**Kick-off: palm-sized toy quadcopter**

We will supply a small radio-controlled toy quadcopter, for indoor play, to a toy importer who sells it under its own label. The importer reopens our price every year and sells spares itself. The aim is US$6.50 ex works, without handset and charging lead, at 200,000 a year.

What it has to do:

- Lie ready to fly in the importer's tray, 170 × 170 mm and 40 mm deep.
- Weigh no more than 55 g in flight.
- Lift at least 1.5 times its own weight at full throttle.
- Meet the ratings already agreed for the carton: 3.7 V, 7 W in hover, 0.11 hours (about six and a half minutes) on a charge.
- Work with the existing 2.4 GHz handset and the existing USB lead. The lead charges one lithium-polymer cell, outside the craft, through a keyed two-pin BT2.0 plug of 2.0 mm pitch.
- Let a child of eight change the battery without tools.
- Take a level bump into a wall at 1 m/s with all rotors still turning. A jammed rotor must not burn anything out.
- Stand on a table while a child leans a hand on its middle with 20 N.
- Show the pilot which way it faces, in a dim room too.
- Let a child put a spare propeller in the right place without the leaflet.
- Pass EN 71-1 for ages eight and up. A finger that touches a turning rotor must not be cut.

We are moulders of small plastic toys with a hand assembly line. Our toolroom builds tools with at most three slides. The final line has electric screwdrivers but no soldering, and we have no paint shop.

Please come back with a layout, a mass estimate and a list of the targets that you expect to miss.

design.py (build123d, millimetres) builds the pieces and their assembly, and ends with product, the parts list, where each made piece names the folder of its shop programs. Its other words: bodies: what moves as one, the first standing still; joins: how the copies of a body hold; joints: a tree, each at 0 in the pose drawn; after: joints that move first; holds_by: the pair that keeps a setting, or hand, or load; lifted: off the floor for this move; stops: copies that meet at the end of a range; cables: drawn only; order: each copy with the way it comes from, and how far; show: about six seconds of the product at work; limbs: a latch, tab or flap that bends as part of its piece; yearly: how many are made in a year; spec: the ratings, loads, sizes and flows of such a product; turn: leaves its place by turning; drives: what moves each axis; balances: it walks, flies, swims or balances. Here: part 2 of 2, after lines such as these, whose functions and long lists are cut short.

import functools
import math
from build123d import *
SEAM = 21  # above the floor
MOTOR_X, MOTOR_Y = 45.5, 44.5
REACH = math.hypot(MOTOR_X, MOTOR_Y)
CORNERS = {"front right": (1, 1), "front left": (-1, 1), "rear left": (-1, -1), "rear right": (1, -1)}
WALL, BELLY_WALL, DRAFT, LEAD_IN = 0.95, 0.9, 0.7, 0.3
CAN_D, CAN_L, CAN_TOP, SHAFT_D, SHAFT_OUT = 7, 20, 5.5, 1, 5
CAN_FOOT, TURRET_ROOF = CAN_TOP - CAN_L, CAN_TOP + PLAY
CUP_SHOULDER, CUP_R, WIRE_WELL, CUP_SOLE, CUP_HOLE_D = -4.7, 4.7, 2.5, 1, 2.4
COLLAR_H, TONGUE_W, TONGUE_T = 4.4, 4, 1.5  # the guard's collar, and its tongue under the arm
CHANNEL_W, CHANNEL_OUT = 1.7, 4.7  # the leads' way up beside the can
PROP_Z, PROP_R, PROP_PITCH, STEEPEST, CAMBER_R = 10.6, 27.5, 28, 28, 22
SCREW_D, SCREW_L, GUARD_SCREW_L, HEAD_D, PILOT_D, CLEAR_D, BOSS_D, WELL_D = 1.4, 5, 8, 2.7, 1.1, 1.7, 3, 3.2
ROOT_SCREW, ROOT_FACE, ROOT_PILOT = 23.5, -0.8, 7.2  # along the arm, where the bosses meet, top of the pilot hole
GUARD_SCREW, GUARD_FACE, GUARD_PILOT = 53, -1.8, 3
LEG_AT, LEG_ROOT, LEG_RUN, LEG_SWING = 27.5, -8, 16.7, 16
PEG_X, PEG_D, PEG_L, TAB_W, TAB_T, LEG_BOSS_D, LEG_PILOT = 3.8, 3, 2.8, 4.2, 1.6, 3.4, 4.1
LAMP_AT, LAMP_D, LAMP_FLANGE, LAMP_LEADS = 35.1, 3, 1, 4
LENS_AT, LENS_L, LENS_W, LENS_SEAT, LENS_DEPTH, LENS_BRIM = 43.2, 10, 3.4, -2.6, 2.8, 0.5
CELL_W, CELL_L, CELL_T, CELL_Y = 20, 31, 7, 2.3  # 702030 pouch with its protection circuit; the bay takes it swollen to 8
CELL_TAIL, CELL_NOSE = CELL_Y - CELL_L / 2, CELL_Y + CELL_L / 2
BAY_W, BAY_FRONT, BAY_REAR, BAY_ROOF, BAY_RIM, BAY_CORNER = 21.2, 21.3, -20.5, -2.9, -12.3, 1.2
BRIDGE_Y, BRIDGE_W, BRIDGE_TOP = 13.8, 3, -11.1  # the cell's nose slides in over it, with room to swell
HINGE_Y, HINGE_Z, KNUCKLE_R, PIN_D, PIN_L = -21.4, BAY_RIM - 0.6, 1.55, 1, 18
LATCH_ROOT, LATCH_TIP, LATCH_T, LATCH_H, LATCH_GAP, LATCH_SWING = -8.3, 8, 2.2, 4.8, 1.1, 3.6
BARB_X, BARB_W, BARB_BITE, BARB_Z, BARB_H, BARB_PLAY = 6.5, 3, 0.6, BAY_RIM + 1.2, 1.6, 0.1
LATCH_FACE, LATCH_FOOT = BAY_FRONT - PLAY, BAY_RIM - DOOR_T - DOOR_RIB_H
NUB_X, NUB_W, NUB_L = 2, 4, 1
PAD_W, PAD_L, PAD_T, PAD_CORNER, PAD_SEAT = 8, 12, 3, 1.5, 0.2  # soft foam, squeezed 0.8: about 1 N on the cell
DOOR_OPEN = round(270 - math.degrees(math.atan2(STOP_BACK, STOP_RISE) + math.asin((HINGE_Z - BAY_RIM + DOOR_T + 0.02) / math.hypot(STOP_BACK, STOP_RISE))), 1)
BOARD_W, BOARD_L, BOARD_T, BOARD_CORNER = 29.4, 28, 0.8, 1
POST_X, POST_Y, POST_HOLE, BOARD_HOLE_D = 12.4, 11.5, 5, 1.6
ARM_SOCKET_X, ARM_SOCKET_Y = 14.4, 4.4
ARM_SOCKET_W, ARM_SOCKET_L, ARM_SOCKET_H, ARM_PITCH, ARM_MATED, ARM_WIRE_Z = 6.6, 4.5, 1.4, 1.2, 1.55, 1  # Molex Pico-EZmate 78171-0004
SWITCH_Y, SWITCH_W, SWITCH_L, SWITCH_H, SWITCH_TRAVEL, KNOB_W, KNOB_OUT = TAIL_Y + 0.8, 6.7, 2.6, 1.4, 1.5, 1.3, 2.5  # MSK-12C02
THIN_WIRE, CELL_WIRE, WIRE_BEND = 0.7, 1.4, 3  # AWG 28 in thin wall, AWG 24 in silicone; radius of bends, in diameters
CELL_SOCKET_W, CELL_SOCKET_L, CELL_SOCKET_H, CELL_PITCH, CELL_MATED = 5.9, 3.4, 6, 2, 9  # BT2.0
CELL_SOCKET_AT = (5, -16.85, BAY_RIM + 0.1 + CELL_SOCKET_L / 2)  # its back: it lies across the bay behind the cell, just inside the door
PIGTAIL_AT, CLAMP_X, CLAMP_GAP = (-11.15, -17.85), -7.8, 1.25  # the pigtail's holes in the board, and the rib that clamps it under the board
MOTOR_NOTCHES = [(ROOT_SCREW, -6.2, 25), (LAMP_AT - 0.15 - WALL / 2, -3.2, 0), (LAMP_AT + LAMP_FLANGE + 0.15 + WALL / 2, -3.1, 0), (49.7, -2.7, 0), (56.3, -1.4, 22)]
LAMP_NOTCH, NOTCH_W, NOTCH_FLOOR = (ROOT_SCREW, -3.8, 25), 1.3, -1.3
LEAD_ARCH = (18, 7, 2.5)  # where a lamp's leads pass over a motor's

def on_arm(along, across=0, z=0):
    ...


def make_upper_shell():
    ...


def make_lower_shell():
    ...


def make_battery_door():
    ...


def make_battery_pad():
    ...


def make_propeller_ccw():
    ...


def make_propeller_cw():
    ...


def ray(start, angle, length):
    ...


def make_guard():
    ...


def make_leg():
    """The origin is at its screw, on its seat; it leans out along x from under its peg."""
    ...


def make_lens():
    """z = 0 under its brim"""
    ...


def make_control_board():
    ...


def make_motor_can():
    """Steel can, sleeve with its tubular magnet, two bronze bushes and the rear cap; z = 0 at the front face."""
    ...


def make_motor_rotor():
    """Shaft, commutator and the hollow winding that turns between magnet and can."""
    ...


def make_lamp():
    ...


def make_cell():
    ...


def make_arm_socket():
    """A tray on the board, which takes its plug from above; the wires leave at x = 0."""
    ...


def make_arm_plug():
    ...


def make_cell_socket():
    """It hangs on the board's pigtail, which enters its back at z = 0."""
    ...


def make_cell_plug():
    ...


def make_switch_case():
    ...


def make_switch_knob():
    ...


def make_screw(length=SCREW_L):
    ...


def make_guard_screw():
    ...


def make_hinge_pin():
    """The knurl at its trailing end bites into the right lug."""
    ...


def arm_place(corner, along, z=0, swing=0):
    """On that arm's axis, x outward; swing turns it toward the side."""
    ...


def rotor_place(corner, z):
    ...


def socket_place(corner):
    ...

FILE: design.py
if __name__ == "__main__":
    seam, ccw, cw = Location((0, 0, SEAM)), make_propeller_ccw(), make_propeller_cw()
    can, rotor, guard, leg, lens, lamp = make_motor_can(), make_motor_rotor(), make_guard(), make_leg(), make_lens(), make_lamp()
    screw, guard_screw, arm_socket, arm_plug = make_screw(), make_guard_screw(), make_arm_socket(), make_arm_plug()
    cell_joint = seam * Plane(CELL_SOCKET_AT, x_dir=(0, 1, 0), z_dir=(1, 0, 0)).location
    assembly = Compound(children=[
        seam * make_lower_shell(),  # Lower shell-1
        seam * make_upper_shell(),  # Upper shell-1
        seam * make_battery_door(),  # Battery door-1
        Location((-PIN_L / 2, HINGE_Y, SEAM + HINGE_Z), (0, 90, 0)) * make_hinge_pin(),  # Hinge pin-1
        Location((0, CELL_Y, SEAM + BAY_RIM + PAD_SEAT)) * make_battery_pad(),  # Battery pad-1
        Location((0, CELL_Y, SEAM + BAY_ROOF)) * make_cell(),  # Cell-1
        seam * make_control_board(),  # Control board-1
        cell_joint * make_cell_socket(),  # Cell socket-1
        cell_joint * make_cell_plug(),  # Cell plug-1
        Location((0, SWITCH_Y, SEAM + BOARD_T)) * make_switch_case(),  # Switch case-1
        Location((-SWITCH_TRAVEL / 2, SWITCH_Y, SEAM + BOARD_T)) * make_switch_knob(),  # Switch knob-1
        *[socket_place(c) * arm_socket for c in CORNERS],  # Arm socket
        *[socket_place(c) * arm_plug for c in CORNERS],  # Arm plug
        *[arm_place(c, REACH, CAN_TOP) * can for c in CORNERS],  # Motor can
        *[rotor_place(c, CAN_TOP) * rotor for c in CORNERS],  # Motor rotor
        rotor_place("front right", PROP_Z) * ccw,  # Red propeller CCW-1
        rotor_place("front left", PROP_Z) * cw,  # Red propeller CW-1
        rotor_place("rear left", PROP_Z) * ccw,  # White propeller CCW-1
        rotor_place("rear right", PROP_Z) * cw,  # White propeller CW-1
        *[arm_place(c, REACH) * guard for c in CORNERS],  # Guard
        *[arm_place(c, LEG_AT, LEG_ROOT, LEG_SWING) * leg for c in CORNERS],  # Leg
        *[arm_place(c, LENS_AT, LENS_SEAT) * lens for c in CORNERS],  # Lens
        *[arm_place(c, LAMP_AT) * Rot(Y=90) * lamp for c in list(CORNERS)[:2]],  # Blue lamp
        *[arm_place(c, LAMP_AT) * Rot(Y=90) * lamp for c in list(CORNERS)[2:]],  # Red lamp
        *[Location((sx * POST_X, sy * POST_Y, SEAM + BOARD_T)) * screw for sx, sy in CORNERS.values()],  # Board screw
        *[arm_place(c, ROOT_SCREW, ROOT_FACE - WALL) * Rot(X=180) * screw for c in CORNERS],  # Shell screw
        *[arm_place(c, GUARD_SCREW, CUP_SHOULDER - TONGUE_T) * Rot(X=180) * guard_screw for c in CORNERS],  # Guard screw
        *[arm_place(c, LEG_AT, LEG_ROOT - TAB_T) * Rot(X=180) * screw for c in CORNERS],  # Leg screw
    ])


# ---------------------------------------------------------------- Wiring

def wire(corners, d, colour, sx=1, sy=1):
    """A wire along straight runs between those corners, each of which is rounded to its bend radius."""
    corners = [Vector(c) for c in corners]
    points = corners[:1]
    for before, corner, after in zip(corners, corners[1:], corners[2:]):
        inward, outward = (corner - before).normalized(), (after - corner).normalized()
        turn, radius, side = math.radians(inward.get_angle(outward)), WIRE_BEND * d, (outward - inward * outward.dot(inward)).normalized()
        start, steps = corner - inward * radius * math.tan(turn / 2), math.ceil(turn / 0.5)
        arc = [start + (inward * math.sin(turn * k / steps) + side * (1 - math.cos(turn * k / steps))) * radius for k in range(steps + 1)]
        points += [p for p in arc if (p - points[-1]).length > d / 3]
    points = [p for p in points if (p - corners[-1]).length > d / 3] + corners[-1:]
    return {"d": d, "finish": f"{colour} plastic", "through": [["airframe", [round(sx * p.X, 2), round(sy * p.Y, 2), round(SEAM + p.Z, 2)]] for p in points]}


def from_arm_plug(place):
    """Out of an arm's plug, at place 0 to 3 from the board's middle, and over the board's edge."""
    y, z = ARM_SOCKET_Y + (place - 1.5) * ARM_PITCH, BOARD_T + ARM_WIRE_Z
    return [(ARM_SOCKET_X - 0.4, y, z), (BOARD_W / 2 + 3 - 0.6 * place, y, z)]


def in_notch(notch, way, run=0):
    """One wire of the pair in a rib's notch, that far past the rib's middle."""
    along, across, slant = notch
    return on_arm(*ray(ray((along, across), slant + 90, way * THIN_WIRE / 2), slant, run), NOTCH_FLOOR + THIN_WIRE / 2)


def motor_lead(way, crossed):
    """Through the ribs' notches along the side wall, past the lamp and the outer boss, down the channel and round into the rear cap."""
    root, lamp_rib, cradle, inner, outer = MOTOR_NOTCHES
    down, lane, bend = REACH - CHANNEL_OUT + 0.6, way * THIN_WIRE / 2, WIRE_BEND * THIN_WIRE
    loop = [(down, lane, NOTCH_FLOOR + THIN_WIRE / 2), (down, lane, CAN_FOOT - bend), (down + 2 * bend, 2 * lane, CAN_FOOT - bend), (down + 2 * bend, 2 * lane, CAN_FOOT)]
    return [*from_arm_plug((way + 1) // 2 + 2 * crossed), in_notch(root, way, -2), in_notch(root, way, 5), in_notch(lamp_rib, way, -1.5), in_notch(cradle, way, 1.5), in_notch(inner, way, -1.5),
            in_notch(outer, way, -3.3), *(on_arm(*p) for p in loop)]


def lamp_lead(way, crossed):
    """crossed: the plug's pin 1 is its outer one, and the lamp's pair passes over the motor's."""
    arch_top = [(LEAD_ARCH[0] - way * (THIN_WIRE + 0.1) / 2, *LEAD_ARCH[1:])] if crossed else []
    return [*from_arm_plug((way + 5) // 2 - 2 * crossed), *arch_top, in_notch(LAMP_NOTCH, way, -2), in_notch(LAMP_NOTCH, way, 2.5),
            on_arm(LAMP_AT - LAMP_LEADS - 1.2, 1.25 * way), on_arm(LAMP_AT - LAMP_LEADS, 1.25 * way)]


def pigtail(way):
    """From its hole in the board through the clamp, then 27 mm free: the socket lifts 13 mm clear of the bay."""
    (x, y, z), (hole_x, hole_y), lane, top = CELL_SOCKET_AT, PIGTAIL_AT, way * CELL_PITCH / 2, -CELL_WIRE / 2
    out = x + WIRE_BEND * CELL_WIRE
    return [(hole_x, hole_y + lane, 0), (hole_x + 1.5, hole_y + lane, top), (out, hole_y + lane, top), (out, y + lane, z), (x, y + lane, z)]


def cell_lead(way):
    """From the plug to the cell's protection circuit, in a loop between the cell and the door; the user lifts plug and socket out by it."""
    (x, y, z), bend, low = CELL_SOCKET_AT, WIRE_BEND * CELL_WIRE, BAY_RIM + 0.2 + CELL_WIRE / 2
    back, lane, outer = x - CELL_MATED, y + way * CELL_PITCH / 2, (1 - way) * (CELL_WIRE + 0.1) / 2
    left, right, far = back - bend - outer, back + bend + outer, CELL_TAIL + 2 * bend - 1.5 + outer
    return [(back, lane, z), (left, lane, z - 0.4), (left, far, low - 0.15), (right, far, low), (right, CELL_TAIL + 1.5, BAY_ROOF - CELL_T)]


SENSE = {corner: sx * sy for corner, (sx, sy) in CORNERS.items()}  # 1: anticlockwise from above
CROSSED = {corner: sx != sy for corner, (sx, sy) in CORNERS.items()}  # the four plugs have one pin-out, so in two arms the pairs change sides
PROPELLERS = dict(zip(CORNERS, ("Red propeller CCW-1", "Red propeller CW-1", "White propeller CCW-1", "White propeller CW-1")))
LAMPS = ["Blue lamp-1", "Blue lamp-2", "Red lamp-1", "Red lamp-2"]
NUMBERED = list(enumerate(CORNERS, 1))
MOTOR = "coreless brushed DC motor 0720, 3.7 V 5 W, 1 mm shaft, on leads"
SWITCH = "slide switch MSK-12C02 with 2.5 mm knob, 12 V 0.05 A"
SCREW = {"bought": f"TAPPING {SCREW_D}x{SCREW_L}"}
UP, DOWN = [0, 0, 1], [0, 0, -1]


def copies(name, count=4):
    return [f"{name}-{k + 1}" for k in range(count)]


def spin(*turns):
    return {f"{corner} rotor": 360 * n for corner, n in zip(CORNERS, turns)}


product = {
    "name": "Toy quadcopter",
    "yearly": 200000,
    "pieces": {
        "Lower shell": {"folder": "lower_shell", "material": "ABS", "finish": "white plastic"},
        "Upper shell": {"folder": "upper_shell", "material": "ABS", "finish": "white plastic"},
        "Battery door": {"folder": "battery_door", "material": "ABS", "finish": "white plastic"},
        "Battery pad": {"folder": "battery_pad", "material": "foam", "finish": "black foam"},
        "Red propeller CCW": {"folder": "propeller_ccw", "material": "PP", "finish": "#e83a1e plastic"},
        "Red propeller CW": {"folder": "propeller_cw", "material": "PP", "finish": "#e83a1e plastic"},
        "White propeller CCW": {"folder": "propeller_ccw", "material": "PP", "finish": "white plastic"},
        "White propeller CW": {"folder": "propeller_cw", "material": "PP", "finish": "white plastic"},
        "Guard": {"folder": "guard", "material": "PP", "finish": "white plastic"},
        "Leg": {"folder": "leg", "material": "PA6", "finish": "white plastic"},
        "Lens": {"folder": "lens", "material": "PS", "finish": "clear"},
        "Control board": {"folder": "control_board", "material": "FR4", "finish": "green plastic"},
        "Motor can": {"bought": MOTOR, "material": "steel", "finish": "nickel steel", "grams": 2.6},
        "Motor rotor": {"bought": MOTOR, "material": "steel", "finish": "steel", "grams": 0.6},
        "Cell": {"bought": "lithium-polymer pouch cell 702030, 3.7 V 250 mAh 25C, with protection circuit and thermistor", "finish": "aluminium", "grams": 6.5},
        "Cell socket": {"bought": "battery socket BT2.0 on a pigtail, keyed, 2 pins at 2.0 mm, 9 A", "material": "PA6", "finish": "white plastic", "grams": 0.12},
        "Cell plug": {"bought": "battery plug BT2.0, keyed, 2 pins at 2.0 mm, 9 A", "material": "PA6", "finish": "red plastic", "grams": 0.1},
        "Arm socket": {"bought": "socket Molex Pico-EZmate 78171-0004, 4 pins at 1.2 mm, 2 A", "material": "PA6", "finish": "#e8e0c8 plastic", "grams": 0.05},
        "Arm plug": {"bought": "plug Molex Pico-EZmate 78172-0004, 4 pins at 1.2 mm, 2 A", "material": "PA6", "finish": "black plastic", "grams": 0.04},
        "Switch case": {"bought": SWITCH, "finish": "steel", "grams": 0.06},
        "Switch knob": {"bought": SWITCH, "finish": "white plastic", "grams": 0.01},
        "Blue lamp": {"bought": "LED 3", "finish": "#3060ff plastic"},
        "Red lamp": {"bought": "LED 3", "finish": "#ff3020 plastic"},
        "Hinge pin": {"bought": f"knurled pin {PIN_D} x {PIN_L}, straight knurl at one end", "material": "steel", "finish": "nickel steel", "grams": 0.11},
        "Board screw": SCREW,
        "Shell screw": SCREW,
        "Leg screw": SCREW,
        "Guard screw": {"bought": f"TAPPING {SCREW_D}x{GUARD_SCREW_L}"},
    },
    "bodies": {
        "airframe": ["Lower shell-1"],
        **{f"{c} rotor": [f"Motor rotor-{k}", PROPELLERS[c]] for k, c in NUMBERED},
        "door": ["Battery door-1", "Battery pad-1"],
        "switch knob": ["Switch knob-1"],
    },
    "joins": [
        *([PROPELLERS[c], f"Motor rotor-{k}", "press"] for k, c in NUMBERED),
        *([can, shell, "press"] for can in copies("Motor can") for shell in ("Lower shell-1", "Upper shell-1")),
        ["Hinge pin-1", "Lower shell-1", "press"],  # by its knurl
        *([copy, "Control board-1", "solder"] for copy in (*copies("Arm socket"), "Switch case-1")),
        *([plug, socket, "press"] for plug, socket in zip((*copies("Arm plug"), "Cell plug-1"), (*copies("Arm socket"), "Cell socket-1"))),
        ["Battery pad-1", "Battery door-1", "glue"],  # by its own adhesive
    ],
    "joints": [
        *({"name": f"{c} rotor", "type": "hinge", "on": "airframe", "moves": f"{c} rotor", "at": [sx * MOTOR_X, sy * MOTOR_Y, SEAM + CAN_TOP], "axis": [0, 0, SENSE[c]]}
          for c, (sx, sy) in CORNERS.items()),
        # The latch holds the door shut; once open it swings freely, and the craft can stand with it trailing behind.
        {"name": "door", "type": "hinge", "on": "airframe", "moves": "door", "at": [0, HINGE_Y, SEAM + HINGE_Z], "axis": [-1, 0, 0], "range": [0, DOOR_OPEN],
         "after": {"latch": LATCH_SWING}, "holds_by": ["Battery door-1", "Lower shell-1"], "lifted": True},
        # The switch's own detent holds its knob.
        {"name": "power", "type": "slide", "on": "airframe", "moves": "switch knob", "at": [0, SWITCH_Y, SEAM + BOARD_T + SWITCH_H / 2], "axis": [1, 0, 0],
         "range": [0, SWITCH_TRAVEL], "holds_by": ["Switch knob-1", "Switch case-1"]},
    ],
    "limbs": [{"name": "latch", "of": "Battery door-1", "at": [LATCH_ROOT, LATCH_FACE - LATCH_T / 2, BAY_RIM], "axis": DOWN, "range": [0, LATCH_SWING],
               "box": [[LATCH_ROOT, LATCH_FACE - LATCH_T - 0.1, LATCH_FOOT - 0.1], [LATCH_TIP + 0.1, LATCH_FACE + NUB_L + 0.1, LATCH_FOOT + LATCH_H + 0.1]]}],
    "stops": [{"joint": "door", "at": at, "between": ["Battery door-1", "Lower shell-1"]} for at in (0, DOOR_OPEN)]
             + [{"joint": "power", "at": at, "between": ["Switch knob-1", "Switch case-1"]} for at in (0, SWITCH_TRAVEL)],
    # Direct drive: it hovers at 15,400 rpm and 0.6 mN m; full throttle, 1 mN m, turns a rotor at 20,000 rpm and gives 0.19 N, 1.65 times the weight in all.
    "drives": [{"joint": f"{c} rotor", "by": [f"Motor can-{k}", f"Motor rotor-{k}"], "rated": 0.0006, "peak": 0.0012, "speed": 21000 * 6, "brake": False} for k, c in NUMBERED],
    "balances": True,
    # Rails: CELL, 3.7 V, 1.9 A in hover and 5.6 A at peak, by AWG 24 leads, the 9 A plug and the pigtail to J1; VBAT, the same behind the main MOSFET Q6 (20 V, 10 milliohms);
    #   +2V8, the regulator U4 on VBAT, 2.8 V and 0.04 A, for the controller U1, the gyroscope and accelerometer U2 (I2C), the radio U3 (SPI) and the current amplifier U5.
    # Motors, 1.4 A each at full throttle and 1.7 A at peak torque: plus on VBAT, minus on the low-side MOSFETs Q1 to Q4 with flyback diodes D1 to D4,
    #   by two AWG 28 wires from the 2 A arm plugs on J2 to J5, which all have one pin-out: 1 motor plus, 2 motor minus, 3 lamp plus, 4 lamp minus.
    # Lamps, 0.01 A each: from VBAT, back through R5 to R8 and the MOSFET Q5, by the other two wires of the same plugs.
    # Blocked rotor: it draws 1 A more than the throttle asks; U5 makes 0.2 V of that across the shunt R15, and U1 stops all four within 0.2 s.
    # Stop: SW1 carries only the 0.04 mA of Q6's gate resistor. Switched off, Q6 takes the cell from the motors and from all else. There are no brakes or encoders.
    "cables": [
        *(wire(motor_lead(way, CROSSED[c]), THIN_WIRE, colour, *CORNERS[c]) for c in CORNERS for way, colour in zip((-1, 1), ("blue", "red") if CROSSED[c] else ("white", "black"))),
        *(wire(lamp_lead(way, CROSSED[c]), THIN_WIRE, colour, *CORNERS[c]) for c in CORNERS for way, colour in zip((-1, 1), ("yellow", "orange") if CROSSED[c] else ("orange", "yellow"))),
        *(wire(lead(way), CELL_WIRE, colour) for lead in (pigtail, cell_lead) for way, colour in ((1, "red"), (-1, "black"))),
    ],
    # The pigtail's socket drops through the bay's open roof as the board goes in, and is mated outside the bay.
    # The cell goes in before the door is pinned; in use it comes out through the open door.
    "order": [
        {"put": ["Lower shell-1"]},
        {"put": copies("Lens"), "from": UP, "travel": 8},
        {"put": LAMPS, "from": UP, "travel": 6},
        *({"put": [f"Motor can-{k}", f"Motor rotor-{k}"], "from": UP, "travel": 18} for k, _ in NUMBERED),
        {"group": "board", "steps": [
            {"put": ["Control board-1"]},
            {"put": ["Switch case-1", "Switch knob-1"], "from": UP, "travel": 5},
            {"put": copies("Arm socket"), "from": UP, "travel": 5}]},
        {"put": ["@board"], "from": UP, "travel": 10},
        {"put": copies("Board screw"), "from": UP, "travel": 8},
        {"put": copies("Arm plug"), "from": UP, "travel": 6},
        {"put": ["Upper shell-1"], "from": UP, "travel": 14},
        {"put": copies("Shell screw"), "from": DOWN, "travel": 14},
        {"put": copies("Guard"), "from": DOWN, "travel": 28},
        {"put": copies("Guard screw"), "from": DOWN, "travel": 12},
        {"put": ["Cell-1"], "turn": {"at": [0, BRIDGE_Y - BRIDGE_W / 2, SEAM + BAY_ROOF - CELL_T], "axis": [1, 0, 0], "angle": 22}, "path": [[0, -6, -2.2], [0, 0, -16]]},
        {"group": "cell joint", "steps": [{"put": ["Cell socket-1"]}, {"put": ["Cell plug-1"], "from": [-1, 0, 0], "travel": 6}]},
        {"put": ["@cell joint"], "from": DOWN, "travel": 14},
        {"group": "door", "steps": [{"put": ["Battery door-1"]}, {"put": ["Battery pad-1"], "from": UP, "travel": 5}]},
        {"put": ["@door"], "path": [[0, -BARB_BITE - 0.1, 0], [0, 0, -10]]},
        {"put": ["Hinge pin-1"], "from": [1, 0, 0], "travel": PIN_L + 4},
        {"put": copies("Leg"), "from": DOWN, "travel": 8},
        {"put": copies("Leg screw"), "from": DOWN, "travel": 12},
        {"put": list(PROPELLERS.values()), "from": UP, "travel": 8},  # a pin through each cup's sole backs the motor's rear cap
    ],
    "show": [
        {"move": {"power": SWITCH_TRAVEL}, "seconds": 0.5},
        {"light": True, "seconds": 0.4},
        {"move": spin(1, 1, 1, 1), "seconds": 1, "steady": True},
        {"move": spin(5, 5, 5, 5), "seconds": 1.5, "steady": True},
        {"move": spin(8, 8, 10, 10), "seconds": 1.3, "steady": True},
        {"move": spin(13, 11, 15, 13), "seconds": 1.3, "steady": True},
    ],
    "spec": {"grams": 41, "size": [150, 148, None], "volts": 3.7, "watts": 7, "run_hours": 0.11},
}
